Small and mid-sized factories need a floor-standing six-axis industrial robot arm for loading machine tools, stacking boxes and moving castings. People now lift these 20 kg parts all shift, and vacancies stay open. The arm stands between two machines and serves both, so it must turn most of a circle and tip its load at any angle. It works two shifts a day indoors, amid dust and coolant splashes.

It connects to an existing control cabinet with six 380 V three-phase servo outputs. If power fails, it must hold its load where it is. If the control fails, the three main joints must be stopped mechanically, even against full drive torque. Grippers need two 6 mm air lines and at least six signal wires, brought up to the elbow.

| Target | Value |
|---|---|
| Payload | 20 kg, centre up to 100 mm in front of the tool face and 50 mm off its axis |
| Reach, base axis to wrist centre | 1,720 mm |
| Turning range | base ±150°, forearm roll ±160°, wrist bend ±120°, tool roll ±300° |
| Speed | three main joints 150°/s, forearm roll and wrist bend 300°/s, tool roll 500°/s |
| Repeatability | ±0.1 mm |
| Mass without cabinet | 270 kg at most |
| Mean power | 4 kW at most |
| Protection | IP54 |
| Joint positions kept while switched off | 6 months |
| Tool face | ISO 9409-1-50-4-M6 |
| Floor fixing | four M16 on a 250 mm square; foot within 350 x 350 mm |
| Volume | 1,000 a year |
| Manufacturing cost without cabinet | €9,000 |

## Design

## What the stretched arm asks of each joint

I split the reach into a 170 mm offset from axis 1 to axis 2, an 830 mm upper arm, and a forearm with the wrist centre 710 mm out and 140 mm up from axis 3. Stretched, that gives 170 + 830 + √(710² + 140²) = 1,724 mm.

The tool face is 115 mm beyond the wrist centre, so the load hangs 215 mm from it. With estimated link masses, the moment at axis 2 is 9.81 × (20 × 1.77 + 49 × 0.40 + 32.6 × 0.83 + 13 × 1.30 + 3.5 × 1.56), or about 1,020 N m. At axis 3 it is about 270 N m.

| Axis | Ratio | Load at rest, N m | Drive rated / peak, N m | Axis speed | Motor speed / limit, rpm |
|---|---|---|---|---|---|
| 1 | 114 | none | 1,090 / 2,940 | 170°/s | 3,230 / 4,000 |
| 2 | 121 | 1,020 | 1,160 / 3,000 | 170°/s | 3,430 / 4,000 |
| 3 | 121 | 270 | 412 / 1,030 | 170°/s | 3,430 / 5,000 |
| 4 | 90 | 45 | 76 / 216 | 360°/s | 5,400 / 6,000 |
| 5 | 80 | 45 | 63 / 137 | 360°/s | 4,800 / 6,000 |
| 6 | 50 | 10 | 21 / 44 | 600°/s | 5,000 / 6,000 |

Axis 2 holds the stretched arm within its rating, so it needs no balancer. Its motor brake holds 16 × 121 = 1,936 N m, 1.9 times the load.

## Where the motors go

| Choice | Taken | Rejected, and why |
|---|---|---|
| Motor 1 | 78 mm off axis, geared to a hollow reducer | On the axis: it blocks the cables' way up |
| Motors 2 and 3 | on their axes, straight into the reducers | Beside them: an extra gear stage each |
| Motors 5 and 6 | across the forearm, with belts | At the elbow with nested shafts: more shafts, gears and play |
| Upper arm | one beam on one side | Two beams: a second casting and bearing |

Two 1.5 kg motors in the forearm add 1.5 × 9.81 × (0.545 + 0.465) = 15 N m at axis 3, which is cheap against nested shafts.

Axes 1 to 3 use cycloidal reducers, whose main bearings carry the links. Axes 4 to 6 use strain wave sets, which are lighter. Axis 5 has a bare cup set, so the tilt body runs in its own bearings, 70 mm bore on the left and 40 mm on the right. A mitre gear pair turns axis 6's drive through the corner.

## Iron up to the elbow, aluminium beyond it

The payload bends the upper arm by roughly 265 N m × 0.83 m / (170 GPa × 1.1 × 10⁻⁵ m⁴) = 0.12 mrad. Aluminium of the same section would give 0.29 mrad. Saving 30 kg there would relieve axis 2 by only 30 × 9.81 × 0.4 = 118 N m, so the arm is ductile iron. So is the elbow housing, for the sake of its stop posts: it weighs 8.6 kg more than in aluminium, which adds 8.6 × 9.81 × 0.83 = 70 N m at axis 2. Beyond it each kilogram acts on a longer lever, and the links are aluminium.

| Pieces | Material | Process |
|---|---|---|
| Base, shoulder, upper arm, elbow housing | ductile iron | sand cast with cores, milled |
| Neck, fork, tilt body, connector box, rear and side covers | A356 | sand cast, milled |
| Motor bracket and plates, connector panel, user plate, top plate, base cover, neck washer, cable outrigger | S235 | laser cut; outrigger also bent |
| Hub covers, rating plate | 5052-H32 | laser cut |
| Shafts, spindle, trunnion, input cover, stop posts, cable tube, tool flange | C45 | turned; running surfaces ground |
| Centre gear, pinion | 16MnCr5 | turned, hobbed, carburised |
| Hollow pulley, bearing carrier, seal cap | 6061-T6 | turned |
| Tube and cable liners; lead guide | acetal | turned; moulded |
| Gaskets | NBR | die cut |

The cost aim decides the castings. Die casting would need costly tools for six aluminium shapes, spread over only 1,000 arms a year. Sand patterns are cheap and accept the cores that these hollow links need. They ask for 1° of draft and mostly 3 mm of stock on machined faces. The same aim favours bought reducers, two identical large motors, three identical wrist motors and one side cover for both sides.

## Stopping a runaway joint

Axes 1 to 3 run against polyurethane sleeves on steel posts. A failed control may not limit the motors, so the posts must take full motor torque, at axis 2 36 × 121 = 4,356 N m. There the lug's flat side presses on a lever of 130 mm, which gives 4,356 / 0.130 = 33.5 kN. It acts about 27 mm above the seat of a 30 mm post with a 9 mm hole, which makes about 345 MPa, past the yield of normalised C45 (about 305 MPa), so the post may bend slightly.

Axis 3's motor gives 14.7 × 121 = 1,779 N m. With the load's weight added, its post sees (1,779 + 270) / 0.101 = 20.3 kN, 29.5 mm above the seat. In the same 30 mm post that makes about 230 MPa, below yield. A 21 mm waist, which would bend early enough to spare an aluminium housing, would see about 610 MPa, twice its yield. The plain post presses hardest on the mouth of its bore, which is 36 mm deep and has its middle 47.5 mm from the load: 20,300 × (1 / 36 + 6 × 47.5 / 36²) / 30 = 168 MPa. A356 yields at about 165 MPa, ductile iron at 250 MPa or more, so the elbow housing is iron and all five posts are alike. Axis 2's post, with the load's weight added, presses with 41.4 kN at 45 mm from the middle of its bore: 41,400 × (1 / 36 + 6 × 45 / 36²) / 30 = 326 MPa, so the mouth of that bore may widen a little. Pressed to 250 MPa over its whole depth, the bore gives way only at 250 × 30 × (√(90² + 36²) − 90) = 52,000 N. At full speed axis 2's post fails: the payload alone brings 20 × (1.77 × 2.97)² / 2 = 276 J, and the post's limit of 44,500 N leaves only 3,100 N beyond the steady push, so it would have to give by 89 mm. Axis 1's post fails too: the stretched arm and payload, about 162 kg m² by estimate, bring 162 × 2.97² / 2 = 714 J, and the post's limit of about 42,600 N leaves 21,100 N beyond the motor's push, so it would have to give by 34 mm. Both stops need a thicker post in a deeper bore, or a buffer with a long stroke. Axis 3's post has to take about 130 J, for which it bends by about 6 mm. A bent post is renewed; one M8 screw keeps it in its bore.

## Twelve lines through a turning joint

Ten leads and two air tubes rise through an acetal liner of 58 mm bore in axis 1. They lie loose over 525 mm, so 170° of turn is 324° per metre. Axis 4's leads have 595 mm for 180°, or 303° per metre. The leads are bought for 360°.

The harness then runs up the arm's outer side with a free loop over axes 2 and 3. Inside the beam it would need openings through both reducers. The user's air and signals end at the elbow, so they never cross axis 4.

A 2.6 Ah cell feeds the encoders' turn counters at 0.3 mA. Its board has a spare socket: the new cell goes in before the old one comes out.

## Building and servicing it

1. Reducer 1 receives its centre gear, cable tube and liner, and goes into the base.
2. The base is lowered onto the upturned shoulder, so the turntable's ten M12 screws go in from above.
3. Motor 1, drive 2 and the upper arm follow, then the elbow with reducer 3, and motor 3.
4. Motor 4 enters the elbow from the rear with its belt. The belt is tensioned under the top plate before that closes.
5. The neck, fork, tilt body and wrist drives follow. Slotted motor plates tension their belts.
6. Leads are plugged in, gear rooms greased, covers closed and zeros set at notches or pin holes.

Belts 5 and 6 are reached by removing one side cover each.

## Check against the brief

| Target | Verdict |
|---|---|
| Payload | rest loads within every drive's rating, by estimate; full cycle to be tested |
| Reach | met, 1,724 mm |
| Ranges | met: ±170°, ±180°, ±140°, ±360° |
| Speeds | met by motor speed: 170, 360 and 600°/s; loaded cycle to be tested |
| Repeatability | to be tested |
| Mass | not shown yet: 249 kg by estimate, close to the limit of 270 kg; the first arm is to be weighed |
| Mean power | to be tested; motor ratings add up to 7.7 kW, but do not all act at once |
| IP54 | to be tested |
| Positions kept | met by calculation: 2,600 / 0.3 = 8,670 h, about 12 months |
| Tool face, floor fixing | met; foot 316 mm square |
| Air and signals | met: two 6 mm lines, eight poles |
| Holding without power | met by calculation at axis 2, which has the least margin; to be tested |
| Mechanical stops | missed at axes 1 and 2, whose posts fail at full speed; axes 1 and 3 hold the steady load by calculation, with full motor torque and the load's weight added: axis 1's post sees 36 × 114 / 0.191 = 21.5 kN and axis 3's 20.3 kN, each about 230 MPa and below yield; axis 2's post sees (4,356 + 1,020) / 0.130 = 41.4 kN, or about 425 MPa, past yield, and bends; with the greatest moment inside the widened mouth of its bore, an effective lever of 30 mm, its whole section gives way at 305 × (30³ − 9³) / (6 × 30) = 44,500 N, too little for a collision, so this stop and axis 1's must be strengthened; then collisions to be tested |
| Volume | processes chosen for 1,000 a year |
| Cost | not costed; sand casting, shared motors and shared covers serve it, but the arm must be priced against €9,000 before release |
| Two shifts a day | not shown; life of reducers, bearings, belts and leads to be worked out |
| Control cabinet | six motors for its six outputs; the buyer must say whether these give 25, 25, 14, 4, 4 and 4 A at peak |

Weak spots, the first two still open:

- Axis 1's gears have 0.12 mm of play at a 57 mm radius. Divided by 42, this is 0.09 mm at the stretched tool face, a large share of the repeatability band when the direction reverses. If the test misses ±0.1 mm, the gears must be ground for less play.
- Axis 4's bearing allows 580 N m in running. An estimated 810 N m acts for moments at axis 3's peak; its static limit is 3,600 N m. Its life under these peaks must be worked out; if it is short, axis 3's peak must be limited.
- Axis 3's grease passage leaves only 1 mm of metal under the reducer's pilot; a breach would open only into the same grease room, inside the O-ring.

The harness loops I do not accept without a room of their own: they stand well clear of the arm and can catch on nearby equipment. A snag could tear a 380 V lead or the gripper's air line. Between the clips or gland that hold them, the loops are at most 1,070 mm long at axis 2 and 970 mm at axis 3. However these axes turn, no part of the 30 mm harness can then stand farther from the middle between its two holders than 1,070 / 2 + 15 = 550 mm at axis 2 and 970 / 2 + 15 = 500 mm at axis 3. The installation drawing is still to be made; before release it must show these two rooms, which move with the arm and reach up to 156 + 550 = 706 mm sideways from its middle plane. Machines, fences and programmed paths must keep clear of them.

design.py (build123d, millimetres) builds the pieces and their assembly, and ends with product, the parts list, where each made piece names the folder of its shop programs. Its other words: bodies: what moves as one, the first standing still; joins: how the copies of a body hold; joints: a tree, each at 0 in the pose drawn; couples: gears, screws, belts and cables; cables: drawn only; order: each copy with the way it comes from, and how far; show: about six seconds of the product at work; stands: false if it is held, hung or bolted down; mounted: what a wall, door or bench holds; yearly: how many are made in a year; spec: the ratings, loads, sizes and flows of such a product; drives: what moves each axis; tools: tool points with their payload; tolerances: datums, sizes and fits that matter, by piece. Part 1 of 5:

FILE: design.py
"""Six-axis industrial robot arm, 20 kg payload, 1,724 mm reach. It reaches toward -x; axis 1 is z."""

import math
from collections import namedtuple

from build123d import *


# ---------------------------------------------------------------- axes

SHOULDER_OFFSET = 170  # axis 1 to axis 2
SHOULDER_HEIGHT = 350
ARM_LENGTH = 830  # axis 2 to axis 3
ELBOW_OFFSET = 140  # axis 3 to axis 4
FOREARM_LENGTH = 710  # axis 3 to the wrist centre
WRIST_LENGTH = 115  # wrist centre to the tool face
AXIS_2 = (-SHOULDER_OFFSET, SHOULDER_HEIGHT)
AXIS_3 = (0, ARM_LENGTH)  # on the upper arm
AXIS_4 = (0, ELBOW_OFFSET)  # on the elbow housing
CENTRE = (0, 0)

# ---------------------------------------------------------------- shop sizes

DRAFT = math.tan(math.radians(1))  # cast walls lean in from the parting
STOCK = 3  # on cast faces that are machined; the aluminium links and covers are sand castings too, not die castings
LEAD_IN = 0.5
PLAY = 0.04  # off a spigot that centres in a made bore
CLOSE_PLAY = 0.01  # off the spigots that keep axis 5's strain wave set concentric
GRIP = 0.01  # of a bearing's ring on its seat: m5 and M7
O_RING_GROOVE = {1.5: (1.25, 2), 2: (1.5, 3), 3: (2.5, 4)}  # cord: depth, width; 17 to 25% squeeze, 71% fill
GASKET, GASKET_GAP = 1, 0.8  # flat rubber, free and squeezed
GROMMET_SQUEEZE = 1  # a side
REBATE, REBATE_PLAY = 5, 0.5  # round an opening whose cover seats on metal
PITCH = {3: 0.5, 4: 0.7, 5: 0.8, 6: 1, 8: 1.25, 10: 1.5, 12: 1.75}
CLEARANCE = {3: 3.4, 4: 4.5, 5: 5.5, 6: 6.6, 8: 9, 10: 11, 12: 13.5}
CAP_HEAD = {3: (5.5, 2.5), 4: (7, 3), 5: (8.5, 4), 6: (10, 5), 8: (13, 6), 10: (16, 8), 12: (18, 10)}  # ISO 4762: head, key
BUTTON_HEAD = {3: (5.7, 2), 4: (7.6, 2.5), 5: (9.5, 3)}  # ISO 7380: head, key
DRILL_POINT = 0.3  # height of a 118 degree point, in diameters

# ---------------------------------------------------------------- features
# A feature runs along the axis "X", "Y" or "Z"; its points are the two other coordinates, in the order x, y, z.
# An outline is a list of corner circles (u, v, radius), anticlockwise, joined by tangents; a hollow corner has a negative radius.

Facing = namedtuple("Facing", "name axis corners start end")
Pocket = namedtuple("Pocket", "name axis corners start end")
Bore = namedtuple("Bore", "name axis centre d start end open lead_in spigot", defaults=(0, 0, 0))  # open: the hole that is there before
Drilled = namedtuple("Drilled", "name axis points d start end")
Sunk = namedtuple("Sunk", "name axis points d start end")
Reamed = namedtuple("Reamed", "name axis points d start end through", defaults=(False,))
Tapped = namedtuple("Tapped", "name axis points d start end through fine", defaults=(False, 0))


def level(axis, at):
    return {"X": Plane.YZ.offset(at), "Y": Plane.XZ.offset(-at), "Z": Plane.XY.offset(at)}[axis]


def spot(axis, point, at):
    return level(axis, at).from_local_coords(tuple(point))


def polar(radius, angle, centre=CENTRE):
    return centre[0] + radius * math.cos(math.radians(angle)), centre[1] + radius * math.sin(math.radians(angle))


def bolt_circle(d, count, start=0, centre=CENTRE):
    return [polar(d / 2, start + 360 * k / count, centre) for k in range(count)]


def grid(us, vs):
    return [(u, v) for u in us for v in vs]


def rectangle(u0, u1, v0, v1, r):
    return [(u0 + r, v0 + r, r), (u1 - r, v0 + r, r), (u1 - r, v1 - r, r), (u0 + r, v1 - r, r)]


def disc(d, centre=CENTRE):
    return [(*centre, d / 2)]


def inset(corners, by):
    return [(u, v, r - by) for u, v, r in corners]


def filleted(*points):
    """The corner circles of an anticlockwise polygon of points (u, v) or (u, v, fillet)."""
    corners = []
    for before, point, after in zip(points[-1:] + points[:-1], points, points[1:] + points[:1]):
        here, r = Vector(point[:2]), point[2] if len(point) > 2 else 0
        back, on = (Vector(before[:2]) - here).normalized(), (Vector(after[:2]) - here).normalized()
        sine = on.cross(back).Z
        centre = here + (back + on) * (r / abs(sine)) if r else here
        corners.append((centre.X, centre.Y, math.copysign(r, sine)))
    return corners


def arcs(corners):
    """Start, middle and end of the arc at each corner."""
    normals = [math.degrees(math.atan2(b[1] - a[1], b[0] - a[0]) - math.acos((a[2] - b[2]) / math.dist(a[:2], b[:2]))) for a, b in zip(corners, corners[1:] + corners[:1])]
    for (u, v, r), first, last in zip(corners, normals[-1:] + normals[:-1], normals):
        sweep_angle = (last - first) % 360 - 360 * (r < 0)
        yield [polar(r, first + sweep_angle * share, (u, v)) for share in (0, 0.5, 1)]


def outline(corners):
    if len(corners) == 1:
        return Wire.make_circle(corners[0][2], Plane((*corners[0][:2], 0), x_dir=(0.6, -0.8, 0)))
    bends, edges = list(arcs(corners)), []
    for corner, bend, following in zip(corners, bends, bends[1:] + bends[:1]):
        if corner[2]:
            edges.append(Edge.make_three_point_arc(*bend))
        edges.append(Edge.make_line(bend[2], following[0]))
    return Wire(edges)


def prism(axis, corners, start, end):
    return Solid.extrude(level(axis, start) * Face(outline(corners)), spot(axis, CENTRE, end - start))


def lofted(axis, *sections, ruled=True):
    """A solid through sections (place along the axis, corners)."""
    return Solid.make_loft([level(axis, at) * outline(corners) for at, corners in sections], ruled)


def drafted(axis, corners, start, end, parting=0, edge=(0, 0), draft=DRAFT):
    """A prism that narrows both ways from the mould's parting; edge: the radii round its two ends."""
    places = sorted({start, end, min(max(parting, start), end)})
    solid = lofted(axis, *[(at, inset(corners, abs(at - parting) * draft)) for at in places])
    for index, radius in zip((0, -1), edge):
        if radius:
            solid = solid.fillet(radius, solid.edges().group_by(getattr(Axis, axis))[index])
    return solid


def revolved(axis, centre, *profile):
    """A solid of revolution from an anticlockwise profile of points (radius, place along the axis[, fillet])."""
    origin, way, out = spot(axis, centre, 0), spot(axis, CENTRE, 1), spot(axis, (0.6, -0.8), 0)
    section = Plane(origin, x_dir=out, z_dir=out.cross(way)) * Face(outline(filleted(*profile)))
    return Solid.revolve(section, 360, Axis(origin, way))


def stepped(steps, inside=False, lead_in=LEAD_IN):
    """The points (radius, z) of steps (d, from, to), with a chamfer on every edge that stands out."""
    out, points = -1 if inside else 1, []
    for k, (d, z0, z1) in enumerate(steps):
        first = k == 0 or out * (d - steps[k - 1][0]) > 3 * lead_in
        last = k == len(steps) - 1 or out * (d - steps[k + 1][0]) > 3 * lead_in
        points += [(d / 2 - out * lead_in, z0), (d / 2, z0 + lead_in)] if first and d else [(d / 2, z0)]
        points += [(d / 2, z1 - lead_in), (d / 2 - out * lead_in, z1)] if last and d else [(d / 2, z1)]
    return points


def half_section(outside, inside=None, lead_in=LEAD_IN):
    """The sketch that is revolved about z to a turned piece."""
    inside = inside or [(0, outside[0][1], outside[-1][2])]
    with BuildSketch(Plane.XZ) as section:
        Polygon(*stepped(outside, False, lead_in), *stepped(inside, True, lead_in)[::-1], align=None)
    return section.sketch


def drill_size(cut):
    """Diameter and full depth of the hole that is drilled for a feature."""
    depth = abs(cut.end - cut.start)
    if isinstance(cut, Tapped):
        pitch = cut.fine or PITCH[cut.d]
        return round(cut.d - pitch, 1), depth + 3 * pitch * (not cut.through)
    if isinstance(cut, Reamed):
        return cut.d - (0.2 if cut.d <= 13 else 0.5), depth + (not cut.through)
    return cut.d, depth


def removed(cut):
    """The solids that a machined feature takes away."""
    if isinstance(cut, (Facing, Pocket)):
        return [prism(cut.axis, cut.corners, cut.start, cut.end)]
    r, depth = cut.d / 2, abs(cut.end - cut.start)
    if isinstance(cut, Bore) and cut.spigot:
        profile = [(cut.spigot / 2 - cut.lead_in, 0), (r, 0), (r, depth), (cut.spigot / 2, depth), (cut.spigot / 2, cut.lead_in)]
    elif isinstance(cut, Bore) and cut.lead_in:
        profile = [(0, 0), (r + cut.lead_in, 0), (r, cut.lead_in), (r, depth), (0, depth)]
    elif isinstance(cut, (Tapped, Reamed)) and not cut.through:
        d, drilled = drill_size(cut)
        profile = [(0, 0), (r, 0), (r, depth), (d / 2, depth), (d / 2, drilled), (0, drilled + DRILL_POINT * d)]
    else:
        profile = [(0, 0), (r, 0), (r, depth), (0, depth)]
    tool = Solid.revolve(Face(Wire.make_polygon([(radius, 0, z) for radius, z in profile])), 360, Axis.Z)
    way = spot(cut.axis, CENTRE, cut.end - cut.start)
    return [Plane(spot(cut.axis, point, cut.start), z_dir=way) * tool for point in ([cut.centre] if isinstance(cut, Bore) else cut.points)]


def machine(cuts, turn=Location()):
    """Cuts machined features, one after the other, from the part that is being built."""
    for cut in cuts:
        add([turn * solid for solid in removed(cut)], mode=Mode.SUBTRACT)


def o_ring_on(d, cord):
    """Bore and cord of the O-ring in a groove round a spigot."""
    return d - 2 * O_RING_GROOVE[cord][0], cord


def spigot_groove(d, cord, z):
    depth, width = O_RING_GROOVE[cord]
    with BuildSketch(Plane.XY.offset(z - width / 2)) as groove:
        Circle(d / 2 + 1)
        Circle(d / 2 - depth, mode=Mode.SUBTRACT)
    extrude(groove.sketch, amount=width, mode=Mode.SUBTRACT)


def face_groove(bore, cord, z):
    depth, width = O_RING_GROOVE[cord]
    with BuildSketch(Plane.XY.offset(z - depth)) as groove:
        Circle((bore + cord + width) / 2)
        Circle((bore + cord - width) / 2, mode=Mode.SUBTRACT)
    extrude(groove.sketch, amount=depth, mode=Mode.SUBTRACT)


# ---------------------------------------------------------------- bought drives

Motor = namedtuple("Motor", "frame corners flange body body_corners length cap pilot pilot_height circle screw shaft collar shaft_length key socket")
LARGE_MOTOR = Motor(130, 163, 12, 120, 140, 146, 26, 110, 6, 145, 8, 22, 12, 58, (6, 32), 124)
ELBOW_MOTOR = Motor(100, 130, 10, 98, 116, 182, 30, 95, 6, 115, 6, 19, 12, 55, (6, 32), 136)
WRIST_MOTOR = Motor(60, 79, 8, 59, 72, 117, 0, 50, 3, 70, 5, 14, 5, 25, (5, 16), 82)
ENCODER_CAP = 56
SOCKET_HEIGHT, ENCODER_SOCKET = 8, 36
POWER_PLUG, ENCODER_PLUG = (24, 42), (18, 34)  # diameter, length
LOW_PLUG, HIGH_PLUG = 21, 48  # from the motor to the lead's axis
FLAT_SOCKET, FLAT_NOSE, FLAT_PLUG, FLAT_RISE = (9, 24, 12), (6, 18, 6), (11, 28, 20), 6  # a wrist motor's connector: out from the body, across and along it
KEY_SEAT = {3: (1.8, 1.4), 5: (3, 2.3), 6: (3.5, 2.8)}  # DIN 6885: depth in the shaft and in the hub

Dowel = namedtuple("Dowel", "d depth slot")  # half of it stands in each piece; its slot lets it go so far in and out
DOWEL, SMALL_DOWEL = Dowel(8, 10, 1), Dowel(5, 5, 0.5)
Reducer = namedtuple("Reducer", "od flange circle count screw body depth top race output face out_circle out_count out_screw input dowel")
REDUCER_1 = Reducer(288, 24, 262, 16, 12, 236, 44, 28, 196, 196, 36, 168, 12, 12, 102, DOWEL)
REDUCER_2 = Reducer(204, 22, 186, 16, 10, 166, 15, 44, 146, 146, 52, 110, 12, 12, 44, DOWEL)
REDUCER_3 = Reducer(162, 14, 146, 16, 8, 128, 15, 35, 110, 110, 43, 82, 10, 10, 38, DOWEL)
REDUCER_4 = Reducer(142, 11, 132, 12, 5, 115, 31, 21, 97, 97, 25, 70, 16, 5, 44, SMALL_DOWEL)
REDUCER_5 = Reducer(90, 10, 82, 12, 4, 90, 0, 10, 62, 40, 34, 30, 10, 5, 60, SMALL_DOWEL)  # circular spline, cup and wave generator, with no bearing of their own
REDUCER_6 = Reducer(86, 7, 75, 8, 3, 64, 14, 16, 54, 40, 22, 21, 6, 5, 18, SMALL_DOWEL)
REDUCERS = dict(enumerate((REDUCER_1, REDUCER_2, REDUCER_3, REDUCER_4, REDUCER_5, REDUCER_6), 1))
MAIN_BEARINGS = {REDUCER_1: (226, 20), REDUCER_2: (156, 5), REDUCER_3: (119, 5), REDUCER_4: (122, 8), REDUCER_6: (59, 5)}  # diameter, width
FLANGE_POCKET = (128, 24, 10)  # between reducer 1's screws: from this radius out, width, depth
REDUCER_6_TAIL = (36, 10)  # it holds the input shaft's bearings
CUP_WALL, CUP_BOSS, CUP_BORE, CUP_NECK = 0.6, 6, 20, 3.5  # of reducer 5
SPLINE_RECESS, SPLINE_SEAL = (66, 1.5), (69, 1.5)  # the input cover's pilot, and the O-ring in each face of the circular spline
SPLINE_SPIGOT = (67, 2.5)  # h6; it centres the circular spline in the tilt spindle
OLDHAM_BODY = (46, 5)  # the coupling between the wave generator's hub and its cam lets the cam centre itself in the cup; its slides are left out
CASE_SEALS = {REDUCER_1: (3, [-8]), REDUCER_2: (3, [-8]), REDUCER_3: (3, [-8]), REDUCER_4: (1.5, [-4]), REDUCER_6: (1.5, [-4, 11])}  # O-rings: cord, places
OUTPUT_1_SEAL = (REDUCER_1.output, 1.5, REDUCER_1.face - 2)  # O-ring: spigot, cord, place
FACE_SEALS = {REDUCER_2: (78, 2), REDUCER_3: (56, 2), REDUCER_4: (82, 1.5), REDUCER_6: (31, 1.5)}  # O-rings in the outputs' faces: bore, cord
GREASE_WAY = 9
SUN_GEAR_WIDTH = 12  # of reducers 2 and 3, inside their outputs
SUN_GEAR_GAP, SUN_GEAR_WEB = 1, 5  # a screw in the motor shaft's end draws the sun gear against the shaft's collar
DRAW_SCREW, DRAW_THREAD = 6, 18

GEAR_MODULE, PINION_TEETH, CENTRE_GEAR_TEETH, BACKLASH = 1.5, 28, 76, 0.06
MITRE_TEETH, MITRE_FACE, MITRE_SEAT, MITRE_BORE, MITRE_HUB = 24, 8, 27, 10, 24  # seat: from the cones' apex to the hub's end
MITRE_KEY, MITRE_SCREW, MITRE_STUB = (3, 10), 23.5, 15
MITRE_SHIM = (10, 16, 0.5)  # DIN 988, picked at assembly to set each gear's distance from the apex
MITRE_SHOULDER = MITRE_SEAT + MITRE_SHIM[2]
BELT_PITCH, BELT_WIDTH, BELT_BACK, BELT_LAND = 5, 9, 1.17, 0.57  # HTD 5M
BELT_TOOTH = [(0.58, 1.94), (1.07, 1.6), (1.44, 0.97), (1.6, 0)]
GROOVE_WIDTH, GROOVE_DEPTH = 3.2, 2.16
Pulley = namedtuple("Pulley", "teeth steps screw")  # the step without a diameter is the toothed one
PULLEY_MIDDLE, HOLLOW_PULLEY_TEETH = 14.5, 36
PULLEY = Pulley(24, [(18, 0, 1), (26, 1, 8.5), (42, 8.5, 9.5), (None, 9.5, 19.5), (42, 19.5, 20.5)], 4)
PLAIN_PULLEY = Pulley(24, [*PULLEY.steps[:2], (None, 8.5, 20.5)], 4)  # without flanges, so that the belt slides on
HUBLESS_PULLEY = Pulley(24, [(None, 9.5, 20.5)], PULLEY_MIDDLE)
SMALL_PULLEY = Pulley(20, [*PULLEY.steps[:2], (36, 8.5, 9.5), (None, 9.5, 19.5), (36, 19.5, 20.5)], 4)
PULLEYS = {"Pulley": PULLEY, "Plain pulley": PLAIN_PULLEY, "Hubless pulley": HUBLESS_PULLEY, "Small pulley": SMALL_PULLEY}
Belt = namedtuple("Belt", "teeth centres driven driving")
BELT_4 = Belt(48, 48.3, HOLLOW_PULLEY_TEETH, SMALL_PULLEY.teeth)
BELT_5, BELT_6 = Belt(90, 165, HUBLESS_PULLEY.teeth, PULLEY.teeth), Belt(122, 245, PLAIN_PULLEY.teeth, PULLEY.teeth)

# It bends at 50 kN at axis 2 and at 45 kN at axis 3, where it takes 130 J in about 5 mm with the motor still pushing.
POST_D, POST_DEPTH, POST_HEIGHT, POST_BOSS = 30, 36, 38, 50  # in its bore and above its seat
FRONT_POST_BOSS = 70  # on the elbow housing
POST_GRIP, POST_THREAD = 22, 12  # its screw only keeps it in the bore
BUFFER_D, BUFFER_BORE, BUFFER_FROM = 40, 28, 14
LUG_HALF, OVERRUN = 26, 1  # the upper arm's lugs meet the buffers so many degrees past the controller's limits
RANGE_2, RANGE_3 = [-155, 80], [-75, 160]
NOTCH_WIDTH, NOTCH_DEPTH, ZERO_PIN = 6, 1.5, 8  # at each axis's zero a gauge enters a notch, or a pin a hole, in both links
HARNESS_D, POWER_LEAD_D, SIGNAL_LEAD_D, HYBRID_LEAD_D, BATTERY_LEAD_D = 30, 9, 6, 9.5, 1.5
BACKUP_LEAD_D, USER_LEAD_D, AIR_TUBE_D = 3, 5, 6
# Two bundles pass axis 1; each lead's diameter and its place in the bundle
ARM_LEADS = {"motor 5": (HYBRID_LEAD_D, *polar(10.2, -33)), "motor 6": (HYBRID_LEAD_D, *polar(10.2, 33)), "motor 4": (HYBRID_LEAD_D, *polar(10.2, -131)), "power 3": (POWER_LEAD_D, *polar(10.2, 131)),
             "encoder 3": (SIGNAL_LEAD_D, 0, 12), "air 1": (AIR_TUBE_D, -12, 0), "air 2": (AIR_TUBE_D, 0, -12), "user": (USER_LEAD_D, 0, 0)}
SHOULDER_LEADS = {"power 1": (POWER_LEAD_D, 0, -4.5), "encoder 1": (SIGNAL_LEAD_D, -6, 0), "power 2": (POWER_LEAD_D, 0, 4.5), "encoder 2": (SIGNAL_LEAD_D, 6, 0)}
Clip = namedtuple("Clip", "d width screw height")  # P-clip: from the cable to its screw, and to its seat
HARNESS_CLIP, LEAD_CLIP = Clip(HARNESS_D, 15, 23.5, 17.3), Clip(2 * POWER_LEAD_D, 12, 16.5, 11.3)


def spigot(d):
    return d - (PLAY if d < 200 else 2 * PLAY)


def case_holes(reducer, centre=CENTRE):
    return bolt_circle(reducer.circle, reducer.count, 180 / reducer.count, centre)


def output_holes(reducer, centre=CENTRE):
    """The first place, toward -x, takes the dowel."""
    return bolt_circle(reducer.out_circle, reducer.out_count, 180, centre)


def dowel_slot(name, axis, reducer, at, way, centre=CENTRE):
    """The pilot centres the link; the dowel, in a radial slot, clocks it and backs up the screws' friction."""
    (u, v), dowel = output_holes(reducer, centre)[0], reducer.dowel
    return Pocket(name, axis, [(u + side * dowel.slot, v, (dowel.d + PLAY) / 2) for side in (-1, 1)], at, at + way * 1.2 * dowel.depth)


def zero_notch(axis, ends, start, end):
    return Pocket("zero notch", axis, [(*point, NOTCH_WIDTH / 2) for point in ends], start, end)


def stop_places(radius, low, high, centre=CENTRE):
    """The two posts for a lug that swings between two angles."""
    beyond = math.degrees(math.asin((LUG_HALF + BUFFER_D / 2) / radius)) + OVERRUN
    return [polar(radius, angle, centre) for angle in (low - beyond, high + beyond)]


def post_seats(axis, points, at):
    floor = at - POST_DEPTH
    return [*[Bore("stop post pilot", axis, point, POST_D, at, floor, 0, LEAD_IN) for point in points], Tapped("stop post screws", axis, points, 8, floor, floor - POST_THREAD - 4, True)]


def motor_holes(motor, centre=CENTRE):
    return bolt_circle(motor.circle, 4, 45, centre)


# ---------------------------------------------------------------- base and connector box (origin on the floor, on axis 1)

FOOT, FOOT_TOP = rectangle(-158, 158, -158, 158, 34), 20
BASE_TOP = 116
DRUM_D, DRUM_LEAN = 300, 0.04
DRUM_FOOT = [(0, 10), (156, 10), (156, FOOT_TOP), (DRUM_D / 2, FOOT_TOP + 2, 5), (DRUM_D / 2 - 2, FOOT_TOP + 12), (0, FOOT_TOP + 12)]
DUCT_BLEND, HATCH_BLEND = 20, 8  # into the drum
DRUM_MOUTH, DRUM_THROAT = 244, REDUCER_1.body - 2 * STOCK
DRUM_ROOM = [(0, -6), (DRUM_MOUTH / 2, -6), (DRUM_MOUTH / 2, 68, 8), (DRUM_THROAT / 2, 82, 4), (DRUM_THROAT / 2, 122), (0, 122)]
DUCT_END = 215
DUCT = [(-67, FOOT_TOP, 8), (67, FOOT_TOP, 8), (61, 94, 12), (-61, 94, 12)]
DUCT_ROOM = rectangle(-50, 50, 28, 71, 11)
ENTRY_FROM, ENTRY_TO = 182, 194  # the grommet that seals the duct and grips the cables lies against a step
ENTRY_Z, ARM_ENTRY, SHOULDER_ENTRY, BACKUP_ENTRY, ENTRY_SPREAD = 49.5, 16, -20, -39, 1.2  # each lead is sealed in a hole of its own, so the bundles spread there
ENTRY_HOLES = {name: (d, y + ENTRY_SPREAD * u, ENTRY_Z + ENTRY_SPREAD * v)
               for y, leads in ((ARM_ENTRY, ARM_LEADS), (SHOULDER_ENTRY, SHOULDER_LEADS), (BACKUP_ENTRY, {"backup": (BACKUP_LEAD_D, 0, 0)})) for name, (d, u, v) in leads.items()}
HATCH_FACE = -161
HATCH = [(-67.5, 8, 4), (67.5, 8, 4), (68, FOOT_TOP, 4), (67, 70, 4), (-67, 70, 4), (-68, FOOT_TOP, 4)]
# The battery and its board have a room of their own. The board has two sockets: the new cell is plugged in before the old one is pulled, with the connector box shut.
HATCH_ROOM, HATCH_FLOOR = rectangle(-58, 58, 17, 62, 8), -134
BATTERY_AT, BATTERY_HOLES, BATTERY_SEAT = (-11, 51), grid((-35, 35), (0,)), -138
BOARD_AT, BOARD_SIZE, BOARD_THICKNESS = (0, 29.5), (102, 21), 1.6
BOARD_HOLES, BOARD_SOCKETS = grid((-46, 46), (0,)), grid((-35, -23, 35), (0,))  # the cell's socket, the spare, and the encoders'
BATTERY_SCREWS = [(x + u, z + v) for (x, z), points in ((BATTERY_AT, BATTERY_HOLES), (BOARD_AT, BOARD_HOLES)) for u, v in points]
BATTERY_WAY, BATTERY_WAY_D = (38, 51), 8
HATCH_SCREWS = grid((-65, 65), (11, 67))
ZERO_PAD = rectangle(-20, 20, -152, -138, 4)
BUFFER_1, BUFFER_1_SEAT, BUFFER_1_BOSS = (191, 0), 120, rectangle(164, 213, -30, 30, 18)
ANCHORS = grid((-125, 125), (-125, 125))  # for M16
BOX_SCREWS = grid((-62, 62), (42, 84))
FOOT_HOLES = [Drilled("anchor holes", "Z", ANCHORS, 18, 0, FOOT_TOP), Reamed("dowel holes", "Z", grid((-142,), (-95, 95)), 12, 0, FOOT_TOP, True)]
JACK_HOLES = Tapped("levelling screws", "Z", grid((-98,), (-144, 144)) + grid((144,), (-98, 98)), 10, 0, FOOT_TOP, True)
BASE_CUTS = [
    Facing("foot", "Z", inset(FOOT, -2), -STOCK, 0),
    *FOOT_HOLES,
    JACK_HOLES,
    Facing("buffer seat", "Z", inset(BUFFER_1_BOSS, -2), BUFFER_1_SEAT + STOCK, BUFFER_1_SEAT),
    Bore("reducer seat", "Z", CENTRE, 300, BASE_TOP + STOCK, BASE_TOP, DRUM_THROAT),
    Bore("reducer pilot", "Z", CENTRE, REDUCER_1.body, BASE_TOP, 74, DRUM_THROAT, 1),
    Tapped("reducer screws", "Z", case_holes(REDUCER_1), 12, BASE_TOP, BASE_TOP - 25),
    *post_seats("Z", [BUFFER_1], BUFFER_1_SEAT),
    Sunk("anchor seats", "Z", ANCHORS, 34, FOOT_TOP, FOOT_TOP - 1.5),
    Facing("box seat", "X", inset(DUCT, -2), DUCT_END + STOCK, DUCT_END),
    Pocket("gasket rebate", "X", inset(DUCT_ROOM, -REBATE), DUCT_END, DUCT_END - GASKET_GAP),
    Pocket("grommet seat", "X", DUCT_ROOM, DUCT_END, ENTRY_FROM),
    Tapped("box screws", "X", BOX_SCREWS, 6, DUCT_END, DUCT_END - 16),
    Facing("cover seat", "Y", rectangle(-74, 74, 2, 76, 2), HATCH_FACE - STOCK, HATCH_FACE),
    Tapped("cover screws", "Y", HATCH_SCREWS, 4, HATCH_FACE, HATCH_FACE + 10),
    Pocket("cover gasket rebate", "Y", inset(HATCH_ROOM, -REBATE), HATCH_FACE, HATCH_FACE + GASKET_GAP),
    Sunk("battery seats", "Y", BATTERY_SCREWS, 13, BATTERY_SEAT - 2, BATTERY_SEAT),
    Tapped("battery screws", "Y", BATTERY_SCREWS, 3, BATTERY_SEAT, BATTERY_SEAT + 8),
    Drilled("battery lead way", "Y", [BATTERY_WAY], BATTERY_WAY_D, HATCH_FLOOR, 9 - DRUM_MOUTH / 2),
    Tapped("zero gauge holes", "Y", grid((-10, 10), (96,)), 5, -152, -142),
    zero_notch("Y", grid((0,), (90, 106)), -152, -149),
]

BOX_RIM, BOX_FLOOR, BOX_PARTING, BOX_WALL = 276, 222, 251, 5
BOX_TOP, BOX_CROWN = 159, 900
BOX = [(-126, 26, 8), (126, 26, 8), (110, 129, 24), (0, BOX_TOP - BOX_CROWN, BOX_CROWN), (-110, 129, 24)]
EARTH_PAD, EARTH_HOLES = rectangle(-138, -130, 28, 84, 2), grid((BOX_PARTING,), (38, 72))  # blind, for the earth strap from the cabinet
EARTH_BOSS, EARTH_SEAT = (-98, 40), 233
PANEL_SCREWS = grid((-126, 126), (27, 80, 128)) + grid((-60, 60), (26, 148))
BOX_SCREW_SEAT = 220.5
BOX_CUTS = [
    Facing("back", "X", inset(BOX, -2), DUCT_END - STOCK, DUCT_END),
    Drilled("box screws", "X", BOX_SCREWS, CLEARANCE[6], DUCT_END, BOX_FLOOR),
    Facing("rim", "X", inset(BOX, -2), BOX_RIM + STOCK, BOX_RIM),
    Sunk("screw seats", "X", BOX_SCREWS, 13, BOX_FLOOR, BOX_SCREW_SEAT),
    Tapped("panel screws", "X", PANEL_SCREWS, 4, BOX_RIM, BOX_RIM - 10),
    Sunk("earth seat", "X", [EARTH_BOSS], 16, EARTH_SEAT + 2, EARTH_SEAT),
    Tapped("earth screw", "X", [EARTH_BOSS], 5, EARTH_SEAT, EARTH_SEAT - 11),
    Tapped("earth strap screws", "Y", EARTH_HOLES, 6, -138, -129),
]

Plate = namedtuple("Plate", "corners thickness windows drilled", defaults=((),))  # windows: outlines that are cut out with it
PANEL_THICKNESS = 4
MAIN_SOCKET_AT, MAIN_SOCKET_HOLES = (-98, 90), grid((-16, 16), (-41.5, 41.5))  # housing size 10 B
MAIN_SOCKET_SCREWS = [(MAIN_SOCKET_AT[0] + u, MAIN_SOCKET_AT[1] + v) for u, v in MAIN_SOCKET_HOLES]
PANEL_SOCKET, PANEL_AIR = (-26, 85), grid((14,), (55, 83))
FEEDBACK_AT, FEEDBACK_THREAD = (-26, 53), 25
RATING_PLATE_AT = (0, 116)


def holes(points, d):
    return [disc(d, point) for point in points]


def frame_gasket(opening):
    return Plate(inset(opening, REBATE_PLAY - REBATE), GASKET, [inset(opening, -REBATE_PLAY)])


BASE_COVER = Plate(rectangle(-72, 72, 4, 74, 4), 2, holes(HATCH_SCREWS, CLEARANCE[4]))
PANEL = Plate(BOX, PANEL_THICKNESS, [*holes(PANEL_SCREWS, CLEARANCE[4]), rectangle(-115.5, -80.5, 57.5, 122.5, 2), disc(FEEDBACK_THREAD + 0.4, FEEDBACK_AT)],
              [Tapped("main socket screws", "Z", MAIN_SOCKET_SCREWS, 4, PANEL_THICKNESS, 0, True), Tapped("ports", "Z", [PANEL_SOCKET, *PANEL_AIR], 12, PANEL_THICKNESS, 0, True, 1)])
DUCT_GASKET = frame_gasket(DUCT_ROOM)
BASE_GASKET = frame_gasket(HATCH_ROOM)
PANEL_GASKET = Plate(BOX, GASKET, [*holes(PANEL_SCREWS, CLEARANCE[4]), [(-112, 40, 8), (112, 40, 8), *inset(BOX[2:], 14)]])
SOCKET_GASKET = Plate(rectangle(-21.5, 21.5, -46.5, 46.5, 4), GASKET, [*holes(MAIN_SOCKET_HOLES, CLEARANCE[4]), rectangle(-17.5, 17.5, -32.5, 32.5, 2)])
RATING_PLATE = Plate(rectangle(-23, 23, -16, 16, 2), 0.8, [])


def drum_radius(z):
    return DRUM_D / 2 - DRUM_LEAN * (z - FOOT_TOP)


def base_skin():
    branches = [prism("X", DUCT, 100, DUCT_END + STOCK), prism("Y", HATCH, -100, HATCH_FACE - STOCK)]
    with BuildPart() as skin:
        add(revolved("Z", CENTRE, (0, -30), (drum_radius(-30), -30), (drum_radius(150), 150), (0, 150)))
        for branch, blend in zip(branches, (DUCT_BLEND, HATCH_BLEND)):
            add(branch)
            fillet(skin.edges(Select.NEW), blend)
        split(bisect_by=level("Z", FOOT_TOP))
        split(bisect_by=level("Z", BASE_TOP + STOCK), keep=Keep.BOTTOM)
        add(drafted("Z", FOOT, -STOCK, FOOT_TOP, FOOT_TOP))
        add(revolved("Z", CENTRE, *DRUM_FOOT))
        add(branches)
        add(drafted("Z", ZERO_PAD, 60, 105, 60, (0, 2)))
        add(drafted("Z", BUFFER_1_BOSS, 95, BUFFER_1_SEAT + STOCK, 95))
    return skin.part


def base_rooms():
    """The drum with its duct, and the battery's room."""
    with BuildPart() as drum:
        add(revolved("Z", CENTRE, *DRUM_ROOM))
        add(prism("X", inset(DUCT_ROOM, 2.5), 150, DUCT_END + 2 * STOCK))
        add(lofted("X", (100, rectangle(-48, 48, 5, 64, 10)), (130, rectangle(-48, 48, 10, 66, 10)), (168, rectangle(-46, 46, 31, 67, 10))))
    with BuildPart() as hatch:
        add(prism("Y", HATCH_ROOM, HATCH_FLOOR, HATCH_FACE - 2 * STOCK))
        add([prism("Y", disc(9, point), HATCH_FLOOR, BATTERY_SEAT - 2) for point in BATTERY_SCREWS], mode=Mode.SUBTRACT)
    return [drum.part, hatch.part]


def make_base():
    with BuildPart() as base:
        add(base_skin())
        add(base_rooms(), mode=Mode.SUBTRACT)
        machine(BASE_CUTS)
    return base.part


def box_skin():
    with BuildPart() as skin:
        add(drafted("X", BOX, DUCT_END - 2, BOX_RIM + STOCK, BOX_PARTING, (6, 0)))
        add(drafted("X", EARTH_PAD, BOX_PARTING - 11, BOX_PARTING + 11, BOX_PARTING))
    return skin.part


def box_room():
    with BuildPart() as room:
        add(drafted("X", inset(BOX, BOX_WALL), BOX_FLOOR, BOX_RIM + 2 * STOCK, BOX_RIM + 2 * STOCK, (3, 0)))
        add([prism("X", disc(12, point), DUCT_END, BOX_RIM + 10) for point in PANEL_SCREWS], mode=Mode.SUBTRACT)
        add(drafted("X", disc(12, EARTH_BOSS), BOX_FLOOR, EARTH_SEAT + 2, BOX_FLOOR), mode=Mode.SUBTRACT)
        add([prism("X", rectangle(-136, -121, z - 6, z + 6, 3), DUCT_END, x + 7) for x, z in EARTH_HOLES], mode=Mode.SUBTRACT)
        add(prism("X", DUCT_ROOM, DUCT_END - 2 * STOCK, BOX_FLOOR))
    return room.part


def make_connector_box():
    with BuildPart() as box:
        add(box_skin())
        add(box_room(), mode=Mode.SUBTRACT)
        machine(BOX_CUTS)
    return box.part


# ---------------------------------------------------------------- shoulder (origin on the floor, on axis 1)

TURNTABLE_SEAT = BASE_TOP + REDUCER_1.face
TURNTABLE_RIM = TURNTABLE_SEAT - 5
TURNTABLE = [(0, TURNTABLE_RIM - STOCK), (114, TURNTABLE_RIM - STOCK), (115, 158, 2), (128, 158, 2), (128, 179, 10), (135, 185, 1.5), (135, 189, 1.5), (0, 198.5)]
TURNTABLE_SCREWS = [point for point in output_holes(REDUCER_1)[1:] if point[0] < 80]  # the pinion stands in the gap
SCREW_SEAL, SCREW_SEAL_SEAT = (15, 2), 19.5  # an O-ring round each, in the joint's face, keeps the grease in
BARREL_2, BARREL_2_BORE = 232, 214
CHEEK_FACE = Plane((-SHOULDER_OFFSET, -57, 0), z_dir=(0.15, 1, 0))
CHEEK = [(-160, 168, 8), (160, 174, 5), (160, 183, 5), (142, 228, -40), (*AXIS_2, 114)]
CHEEK_PLAN = [(-300, -125, 5), (22, 0, 131), (-300, 125, 5)]
CHEEK_BACK = 80
WELL = filleted((-100, -52, 10), (100, -80, 30), (170, -80), (170, 67), (-100, 67, 10))
WELL_FLOOR, APRON_TOP = 176, 206  # behind motor 1 a cove runs up from the turntable's lip to a shelf
APRON = [(0, WELL_FLOOR - 3), (130, WELL_FLOOR - 3), (130, WELL_FLOOR - 1), (119, WELL_FLOOR + 5, 18), (118, APRON_TOP, 6), (0, APRON_TOP)]
WINDOW = filleted((-98, 207, 11), (57, 188, 9), (-24, 294, 11))
MIDDLE_POCKET = filleted((-177, 171, 6), (-112, 180, 6), (-112, 250, 4))
FRONT_POCKET = filleted((-176, 183, 4), (-116, 256, 2), (-240, 280, 2))
POCKET_FLOOR = 67
LIFTING_BOSSES, LIFTING_FACE = grid((-62, 62), (173,)), 135
LUG_1 = filleted((-203, 139, 3), (-153, 139, 3), (-143, 158, 4), (-112, 159, 2), (-112, 170, 2), (-160, 170, 2), (-203, 165, 3))
LUG_1_FLANK = [(-105, 48), (-165, 36, 6), (-168, 10, 21), (-210, 10)]  # it wraps round the buffer and widens into the turntable
MOTOR_1_AT = (GEAR_MODULE * (PINION_TEETH + CENTRE_GEAR_TEETH) / 2, 0)
MOTOR_1_SEAT, MOTOR_2_SEAT, REDUCER_2_SEAT = 228, 42, 82
GEAR_ROOM_D, GEAR_ROOM_TOP, PINION_ROOM_D = 128, 181, 54
PINION_ROOM_FLOOR = TURNTABLE_SEAT + 5  # the room reaches out past reducer 1's output, so it has a floor of its own above the O-ring's pilot
PINION_SCREW_ROOM = [(50, 0, 24), (*MOTOR_1_AT, 17)]
TUBE_OD, TUBE_BORE, TUBE_TOP = 70, 64, 187
TUBE_LINER_BORE, TUBE_LINER_COLLAR, TUBE_LINER_TOP = 58, 3, 196
STOP_2_RADIUS = 138
BUFFERS_2 = stop_places(STOP_2_RADIUS, 90 - RANGE_2[1], 90 - RANGE_2[0], AXIS_2)
ZERO_2 = (124, -45)  # the zero pin's radius and angle
LEAD_CLIP_SCREW, LEAD_CLIP_SEAT, LEAD_CLIP_LUG = (12, 218), -30.5, 10  # holds the leads of motors 1 and 2 above the tube
GREASE_1, GREASE_1_SEAT = grid((22, -22), (169,)), 123  # inlet and outlet; the room is filled while the gears turn
GREASE_2, GREASE_2_SEAT = (-134.5, 57), 464
OUTRIGGER_SCREWS = grid((58, 82), (212,))
SHOULDER_CUTS = [
    Bore("rim", "Z", CENTRE, 234, TURNTABLE_RIM - STOCK, TURNTABLE_RIM, GEAR_ROOM_D),
    Bore("reducer 1 pilot", "Z", CENTRE, REDUCER_1.output, TURNTABLE_RIM, TURNTABLE_SEAT, GEAR_ROOM_D, 1),
    Bore("tube pilot", "Z", CENTRE, TUBE_OD, GEAR_ROOM_TOP, TUBE_TOP + TUBE_LINER_COLLAR + 0.3, 0, 1),
    Bore("cable way", "Z", CENTRE, TUBE_BORE + 1, TUBE_TOP + TUBE_LINER_COLLAR + 0.3, 201),
    Sunk("O-ring seats", "Z", TURNTABLE_SCREWS, SCREW_SEAL_SEAT, TURNTABLE_SEAT, TURNTABLE_SEAT + O_RING_GROOVE[SCREW_SEAL[1]][0]),
    Tapped("reducer 1 screws", "Z", TURNTABLE_SCREWS, 12, TURNTABLE_SEAT + O_RING_GROOVE[SCREW_SEAL[1]][0], TURNTABLE_SEAT + 23),
    dowel_slot("dowel slot", "Z", REDUCER_1, TURNTABLE_SEAT, 1),
    Pocket("motor 1 seat", "Z", rectangle(11, 146, -66, 66, 12), MOTOR_1_SEAT + STOCK, MOTOR_1_SEAT),
    Bore("motor 1 pilot", "Z", MOTOR_1_AT, LARGE_MOTOR.pilot, MOTOR_1_SEAT, MOTOR_1_SEAT - 7, 96, 1),
    Tapped("motor 1 screws", "Z", motor_holes(LARGE_MOTOR, MOTOR_1_AT), 8, MOTOR_1_SEAT, MOTOR_1_SEAT - 16),
    Sunk("plug seat", "Z", [GREASE_2], 18, GREASE_2_SEAT + 4, GREASE_2_SEAT),
    Drilled("grease way", "Z", [GREASE_2], GREASE_WAY, GREASE_2_SEAT, 396),
    Tapped("grease port", "Z", [GREASE_2], 10, GREASE_2_SEAT, GREASE_2_SEAT - 11, False, 1),
    Facing("reducer 2 seat", "Y", rectangle(-290, 100, 195, 470, 5), REDUCER_2_SEAT + STOCK, REDUCER_2_SEAT),
    Facing("front stop's seat", "Y", rectangle(-208, -153, 184, 240, 5), REDUCER_2_SEAT + STOCK, REDUCER_2_SEAT),
    Bore("reducer 2 pilot", "Y", AXIS_2, REDUCER_2.body, REDUCER_2_SEAT, REDUCER_2_SEAT - REDUCER_2.depth - 0.5, 124, 1),
    Tapped("reducer 2 screws", "Y", case_holes(REDUCER_2, AXIS_2), 10, REDUCER_2_SEAT, REDUCER_2_SEAT - 21),
    *post_seats("Y", BUFFERS_2, REDUCER_2_SEAT),
    Reamed("zero pin hole", "Y", [polar(*ZERO_2, AXIS_2)], ZERO_PIN, CHEEK_BACK, POCKET_FLOOR, True),
    Tapped("outrigger screws", "Y", OUTRIGGER_SCREWS, 6, REDUCER_2_SEAT, POCKET_FLOOR, True),
    Sunk("right lifting faces", "Y", LIFTING_BOSSES, 36, LIFTING_FACE + 2, LIFTING_FACE),
    Tapped("right lifting holes", "Y", LIFTING_BOSSES, 10, LIFTING_FACE, LIFTING_FACE - 18),
    Bore("motor 2 seat", "Y", AXIS_2, 174, MOTOR_2_SEAT - STOCK, MOTOR_2_SEAT, 104),
    Bore("motor 2 pilot", "Y", AXIS_2, LARGE_MOTOR.pilot, MOTOR_2_SEAT, 54, 104, 1),
    Tapped("motor 2 screws", "Y", motor_holes(LARGE_MOTOR, AXIS_2), 8, MOTOR_2_SEAT, MOTOR_2_SEAT + 15),
    Sunk("left lifting faces", "Y", LIFTING_BOSSES, 36, -LIFTING_FACE - 2, -LIFTING_FACE),
    Tapped("left lifting holes", "Y", LIFTING_BOSSES, 10, -LIFTING_FACE, 18 - LIFTING_FACE),
    zero_notch("Y", grid((0,), (157, 170)), -128, NOTCH_DEPTH - 128),
    Tapped("lead clip screw", "Y", [LEAD_CLIP_SCREW], 5, LEAD_CLIP_SEAT - LEAD_CLIP_LUG, LEAD_CLIP_SEAT, True),
    Sunk("plug seats", "Y", GREASE_1, 18, GREASE_1_SEAT + 5, GREASE_1_SEAT),
    Drilled("grease ways", "Y", GREASE_1, GREASE_WAY, GREASE_1_SEAT, 57),
    Tapped("grease ports", "Y", GREASE_1, 10, GREASE_1_SEAT, GREASE_1_SEAT - 11, False, 1),
]


def shoulder_barrel():
    return drafted("Y", disc(BARREL_2, AXIS_2), -110, REDUCER_2_SEAT + STOCK)


def post_bosses(points, at):
    return [drafted("Y", disc(POST_BOSS + 2, point), at - POST_DEPTH - POST_THREAD, at + STOCK) for point in points]


def shoulder_skin():
    with BuildPart() as skin:
        add(drafted("Y", CHEEK, -120, CHEEK_BACK))
        add(prism("Z", CHEEK_PLAN, 100, 500), mode=Mode.INTERSECT)
        add(prism("Z", WELL, WELL_FLOOR, 500), mode=Mode.SUBTRACT)
        add(shoulder_barrel())
        split(bisect_by=CHEEK_FACE)
        fillet(skin.faces().filter_by(CHEEK_FACE)[0].outer_wire().edges(), 2)
        add(revolved("Z", CENTRE, *TURNTABLE))
        add(revolved("Z", CHEEK_PLAN[1][:2], *APRON) & prism("Z", rectangle(MOTOR_1_AT[0], 170, -84, 72, 2), 170, MOTOR_1_SEAT))
        add(drafted("Z", disc(120, MOTOR_1_AT), 180, MOTOR_1_SEAT + STOCK, 180))
        add([drafted("Z", [(*polar(50, angle, MOTOR_1_AT), 12), (*polar(LARGE_MOTOR.circle / 2, angle, MOTOR_1_AT), 10)], WELL_FLOOR - 2, MOTOR_1_SEAT + STOCK, WELL_FLOOR - 2) for angle in (45, 135, 225, 315)])
        add([drafted("Y", rectangle(x - 14, x + 14, z - 14, z + 15, 6), -LIFTING_FACE - 2, LIFTING_FACE + 2) for x, z in LIFTING_BOSSES])
        add(prism("Z", rectangle(4, 40, LEAD_CLIP_SEAT - LEAD_CLIP_LUG, LEAD_CLIP_SEAT, 2), 180, MOTOR_1_SEAT - 2))
        add(drafted("Y", LUG_1, -50, 50) & prism("Z", filleted(*LUG_1_FLANK, *[(x, -y, *r) for x, y, *r in LUG_1_FLANK[::-1]]), 130, 190))
        add(drafted("Y", filleted((-175, 455, 2), (-110, 444, 2), (-122, 467, 6), (-165, 467, 6)), -12, 72, 0))  # pad of the grease port
        add([drafted("Y", disc(20, point), 72, REDUCER_2_SEAT + STOCK, 72) for point in OUTRIGGER_SCREWS])
        add(post_bosses(BUFFERS_2[:1], REDUCER_2_SEAT))
        add(drafted("Y", disc(POST_BOSS + 2, BUFFERS_2[1]), 0, REDUCER_2_SEAT + STOCK))  # rib under the front stop
    return skin.part


def shoulder_rooms():
    """The motor's barrel, the gear room, the window and the two pockets."""
    barrel = revolved("Y", AXIS_2, (0, -85), (BARREL_2_BORE / 2 + 1, -85), (BARREL_2_BORE / 2 - 1, MOTOR_2_SEAT - STOCK, 8), (52, MOTOR_2_SEAT - STOCK), (52, 52), (62, 52), (62, 90), (0, 90))
    with BuildPart() as gear_room:
        add(prism("Z", disc(GEAR_ROOM_D), 140, GEAR_ROOM_TOP))
        add(prism("Z", PINION_SCREW_ROOM, 140, PINION_ROOM_FLOOR))
        add(revolved("Z", MOTOR_1_AT, (0, PINION_ROOM_FLOOR), (PINION_ROOM_D / 2, PINION_ROOM_FLOOR, 2), (PINION_ROOM_D / 2, 200), (48, 209, 4), (48, 235), (0, 235)))
    pockets = [prism("Y", corners, -80, POCKET_FLOOR) - shoulder_barrel() - prism("Z", disc(272), 100, 191) - post_bosses(BUFFERS_2[1:], REDUCER_2_SEAT)
               for corners in (MIDDLE_POCKET, FRONT_POCKET)]
    window = prism("Y", WINDOW, -110, 90) - prism("Z", WELL, 100, 500)
    return [barrel, gear_room.part, *[solid for shape in (*pockets, window) for solid in shape.solids()]]


def make_shoulder():
    with BuildPart() as shoulder:
        add(shoulder_skin())
        for room in shoulder_rooms():
            add(room, mode=Mode.SUBTRACT)
        machine(SHOULDER_CUTS)
    return shoulder.part


Flange = namedtuple("Flange", "x0 x1 y height")  # bent up from a plate at y, with an inner radius of one thickness
SADDLE_AT, SADDLE_TURN, SADDLE_SPAN = (128, 112), 37, 44
OUTRIGGER_TOP, BRACKET_THICKNESS = 236, 5
HARNESS_IN_TUBE, HARNESS_TURN = (-8, 7), 5  # the harness leaves axis 1 through the right window
SHOULDER_CLIP = polar(103.5, 90 + HARNESS_TURN, HARNESS_IN_TUBE)
OUTRIGGER_FLANGE = Flange(46, 94, -REDUCER_2_SEAT - 2 * BRACKET_THICKNESS, 32)
OUTRIGGER = Plate(filleted((46, OUTRIGGER_FLANGE.y), (46, -98, 3), (-34, -98, 4), (-34, -120, 4), (146, -138, 4), (162, -116, 4), (124, -88, 4), (100, -88), (100, -98, 2), (94, -98, 2),
                           (94, OUTRIGGER_FLANGE.y)), BRACKET_THICKNESS, [],
                  [Tapped("saddle screws", "Z", bolt_circle(SADDLE_SPAN, 2, -SADDLE_TURN, (SADDLE_AT[0], -SADDLE_AT[1])), 4, 0, BRACKET_THICKNESS, True),
                   Tapped("clip screw", "Z", [polar(HARNESS_CLIP.screw, -HARNESS_TURN, (SHOULDER_CLIP[0], -SHOULDER_CLIP[1]))], 5, 0, BRACKET_THICKNESS, True),
                   Drilled("screw holes", "Y", [(x, OUTRIGGER_TOP - z) for x, z in OUTRIGGER_SCREWS], CLEARANCE[6], -REDUCER_2_SEAT, -REDUCER_2_SEAT - BRACKET_THICKNESS)])

Turned = namedtuple("Turned", "outside inside cuts grooves lead_in recesses", defaults=((), (), LEAD_IN, ()))  # grooves for O-rings: spigot, cord, place
Recess = namedtuple("Recess", "name d floor start end fillet", defaults=(0,))  # turned into a shaft or a bore of diameter d
STOP_POST = Turned([(POST_D - PLAY / 2, -POST_DEPTH, BUFFER_FROM), (BUFFER_BORE - 0.1, BUFFER_FROM, POST_HEIGHT)], None,
                   [Sunk("counterbore", "Z", [CENTRE], 15, POST_HEIGHT, POST_GRIP), Drilled("screw hole", "Z", [CENTRE], CLEARANCE[8], POST_GRIP, -POST_DEPTH)])
GEAR_SEAT, GEAR_WIDTH, GEAR_WEB, GEAR_BORE, GEAR_SCREWS = 163, 14, 8, 80, bolt_circle(93, 8)
CENTRE_GEAR = Turned([(GEAR_MODULE * (CENTRE_GEAR_TEETH + 2), 0, GEAR_WIDTH)], [(GEAR_BORE, 0, GEAR_WIDTH)],
                     [Drilled("screw holes", "Z", GEAR_SCREWS, CLEARANCE[4], GEAR_WEB, 0), Sunk("counterbores", "Z", GEAR_SCREWS, 8, GEAR_WIDTH, GEAR_WEB)])
PINION_WIDTH, PINION_LENGTH = 16, 54
PINION = Turned([(GEAR_MODULE * (PINION_TEETH + 2), 0, PINION_WIDTH), (36, PINION_WIDTH, PINION_LENGTH)], [(LARGE_MOTOR.shaft, 0, PINION_LENGTH)])
TUBE_SEAT, TUBE_SCREWS = BASE_TOP - REDUCER_1.depth, bolt_circle(79, 4, 45)

CABLE_TUBE = Turned([(88, -4, 0), (TUBE_OD - PLAY, 0, TUBE_TOP - TUBE_SEAT)], [(TUBE_BORE, -4, TUBE_TOP - TUBE_SEAT)], [Drilled("screw holes", "Z", TUBE_SCREWS, CLEARANCE[4], -4, 0)],
                    [(TUBE_OD, 1.5, z) for z in (6, TUBE_TOP - TUBE_SEAT - 2.5)])
TUBE_LINER = Turned([(TUBE_BORE - 0.3, TUBE_SEAT - 9, TUBE_TOP), (TUBE_OD - 0.5, TUBE_TOP, TUBE_TOP + TUBE_LINER_COLLAR), (TUBE_BORE - 0.3, TUBE_TOP + TUBE_LINER_COLLAR, TUBE_LINER_TOP)],
                    [(TUBE_LINER_BORE, TUBE_SEAT - 9, TUBE_LINER_TOP)], lead_in=1)  # it stands out at both ends, so that the cables touch no metal

# ---------------------------------------------------------------- upper arm (origin on axis 2, in the robot's middle plane)

ARM_INNER, ARM_PARTING, ARM_OUTER, ARM_WALL = 122, 136, 186, 12
ARM = [(0, 0, 89), (0, ARM_LENGTH, 80), (-1563, 400, -1500)]
ARM_SLOTS = [rectangle(-18, 18, z, z + 130, 17) for z in (165, 545)]  # they carry the beam's core
CLIP_LEAN, CLIP_SPAN, CLIP_SEAT = 15, 65, 184.5
LOWER_CLIP = (350, CLIP_LEAN)  # height and lean; both clips stand at the waist, which leaves the harness a long loop over each hub
UPPER_CLIP = (LOWER_CLIP[0] + CLIP_SPAN, -CLIP_LEAN)
ARM_CLIPS = (LOWER_CLIP, UPPER_CLIP)
ARM_CLIP_SCREWS = [polar(HARNESS_CLIP.screw, -lean, (0, z)) for z, lean in ARM_CLIPS]
HUB_2_SEAT, HUB_2_FLOOR = REDUCER_2_SEAT + REDUCER_2.face, 156
REDUCER_3_SEAT = 77
HUB_3_SEAT, HUB_3_FLOOR = REDUCER_3_SEAT + REDUCER_3.face, 140
SKIRT_2, SKIRT_3, HUB_FACE = 85, 93, 188
HUB_2 = [(0, SKIRT_2 - STOCK), (111, SKIRT_2 - STOCK), (112, ARM_PARTING), (110, 146, 10), (83, 168, 10), (80, HUB_FACE + STOCK), (0, HUB_FACE + STOCK)]
HUB_3 = [(0, SKIRT_3 - STOCK), (87, SKIRT_3 - STOCK), (88, ARM_PARTING), (86, 146, 10), (70, 166, 10), (66, HUB_FACE + STOCK), (0, HUB_FACE + STOCK)]
HUB_2_RECESS, HUB_3_RECESS = 134, 104
HUB_2_SCREWS, HUB_3_SCREWS = bolt_circle(147, 4, 45), bolt_circle(118, 4, 45)
STOP_3_RADIUS = 111
ZERO_3 = (100, 133)  # the zero pin's radius and angle
ZERO_EARS, EAR_INNER, EAR_OUTER = [(CENTRE, *ZERO_2), (AXIS_3, *ZERO_3)], 124, 142
HUB_WEBS = [(HUB_2_SEAT + 6, HUB_2_FLOOR - 6), (HUB_3_SEAT + 5, HUB_3_FLOOR - 5)]  # they close the gear rooms
HUB_PORTS = [Tapped("grease port", "Y", [centre], 10, outer, inner, True, 1) for centre, (inner, outer) in zip((CENTRE, AXIS_3), HUB_WEBS)]
ARM_CUTS = [  # the arm is longer than the machining centre travels, so both hubs are cut on the gantry, in light passes and one set-up a side
    Bore("lower skirt", "Y", CENTRE, 230, SKIRT_2 - STOCK, SKIRT_2, 204),
    Bore("room for reducer 2", "Y", CENTRE, 210, SKIRT_2, 116, 204),
    Bore("reducer 2 land", "Y", CENTRE, 172, 116, HUB_2_SEAT - 5, 140),
    Bore("reducer 2 pilot", "Y", CENTRE, REDUCER_2.output, HUB_2_SEAT - 5, HUB_2_SEAT, 60, 1),
    Bore("upper skirt", "Y", AXIS_3, 182, SKIRT_3 - STOCK, SKIRT_3, 157),
    Bore("room for reducer 3", "Y", AXIS_3, 163, SKIRT_3, 101, 157),
    Bore("reducer 3 land", "Y", AXIS_3, 134, 101, HUB_3_SEAT - 5, 104),
    Bore("reducer 3 pilot", "Y", AXIS_3, REDUCER_3.output, HUB_3_SEAT - 5, HUB_3_SEAT, 44, 1),
    Drilled("reducer 2 screws", "Y", output_holes(REDUCER_2)[1:], CLEARANCE[12], HUB_2_SEAT, HUB_2_FLOOR + STOCK),
    Drilled("reducer 3 screws", "Y", output_holes(REDUCER_3, AXIS_3)[1:], CLEARANCE[10], HUB_3_SEAT, HUB_3_FLOOR + STOCK),
    dowel_slot("lower dowel slot", "Y", REDUCER_2, HUB_2_SEAT, 1),
    dowel_slot("upper dowel slot", "Y", REDUCER_3, HUB_3_SEAT, 1, AXIS_3),
    *[Reamed("zero pin hole", "Y", [polar(radius, angle, centre)], ZERO_PIN, EAR_INNER, EAR_OUTER, True) for centre, radius, angle in ZERO_EARS],
    Bore("lower cover seat", "Y", CENTRE, 168, HUB_FACE + STOCK, HUB_FACE, HUB_2_RECESS),
    Bore("lower screw seat", "Y", CENTRE, HUB_2_RECESS - 3, HUB_2_FLOOR + STOCK, HUB_2_FLOOR, 60),
    Bore("upper cover seat", "Y", AXIS_3, 140, HUB_FACE + STOCK, HUB_FACE, HUB_3_RECESS),
    Bore("upper screw seat", "Y", AXIS_3, HUB_3_RECESS - 3, HUB_3_FLOOR + STOCK, HUB_3_FLOOR, 44),
    Tapped("cover screws", "Y", HUB_2_SCREWS + [(x, z + ARM_LENGTH) for x, z in HUB_3_SCREWS], 4, HUB_FACE, HUB_FACE - 10),
    *[Pocket("clip seat", "Y", rectangle(-16, 38, z - 18, z + 18, 11), ARM_OUTER, CLIP_SEAT) for z, _ in ARM_CLIPS],
    Tapped("clip screws", "Y", ARM_CLIP_SCREWS, 5, CLIP_SEAT, ARM_OUTER - ARM_WALL, True),
]
LOWER_HUB_COVER = Plate(disc(158), 2, holes(HUB_2_SCREWS, CLEARANCE[4]))
UPPER_HUB_COVER = Plate(disc(130), 2, holes(HUB_3_SCREWS, CLEARANCE[4]))


def stop_lug(radius):
    """It flares into the hub's skirt, and meets the buffers at a radius."""
    side = [(42, radius - 50, 4), (42, radius - 36, 4), (LUG_HALF, radius - 24, 21), (LUG_HALF, radius + 1, 6)]
    return drafted("Y", filleted(*side, *[(-u, v, r) for u, v, r in side[::-1]]), 98, 126, 126, (3, 0))


def arm_skin():
    with BuildPart() as skin:
        add(drafted("Y", ARM, ARM_INNER, ARM_OUTER, ARM_PARTING, (12, 20)))
        add(revolved("Y", CENTRE, *HUB_2))
        add(revolved("Y", AXIS_3, *HUB_3))
        add([stop_lug(STOP_2_RADIUS), Pos(0, 0, ARM_LENGTH) * Rot(0, 180, 0) * stop_lug(STOP_3_RADIUS)])
        add([drafted("Y", [(*polar(radius - 26, angle, centre), 20), (*polar(radius, angle, centre), 10)], EAR_INNER, EAR_OUTER, ARM_PARTING) for centre, radius, angle in ZERO_EARS])
    return skin.part


def arm_rooms():
    """The beam's hollow with its two slots, and the recesses on both sides of each hub."""
    with BuildPart() as hollow:
        add(drafted("Y", inset(ARM, ARM_WALL), ARM_INNER + ARM_WALL, ARM_OUTER - ARM_WALL, ARM_INNER + ARM_WALL, (5, 10)))
        add(prism("Y", disc(240), 100, 200), mode=Mode.SUBTRACT)
        add(prism("Y", disc(190, AXIS_3), 100, 200), mode=Mode.SUBTRACT)
        add([prism("Y", slot, 160, ARM_OUTER + STOCK) for slot in ARM_SLOTS])
    recesses = [(CENTRE, [(204, 78, 116), (166, 116, 126), (140, 126, HUB_2_SEAT - STOCK), (60, HUB_2_SEAT - STOCK, HUB_WEBS[0][0])]),
                (CENTRE, [(60, HUB_WEBS[0][1], HUB_2_FLOOR + STOCK), (HUB_2_RECESS, HUB_2_FLOOR + STOCK, 195)]),
                (AXIS_3, [(157, 86, 101), (128, 101, 112), (104, 112, HUB_3_SEAT - STOCK), (44, HUB_3_SEAT - STOCK, HUB_WEBS[1][0])]),
                (AXIS_3, [(44, HUB_WEBS[1][1], HUB_3_FLOOR + STOCK), (HUB_3_RECESS, HUB_3_FLOOR + STOCK, 195)])]
    hubs = [revolved("Y", centre, (0, steps[0][1]), *[(d / 2, y) for d, *ends in steps for y in ends], (0, steps[-1][2])) for centre, steps in recesses]
    return [hollow.part, *hubs]
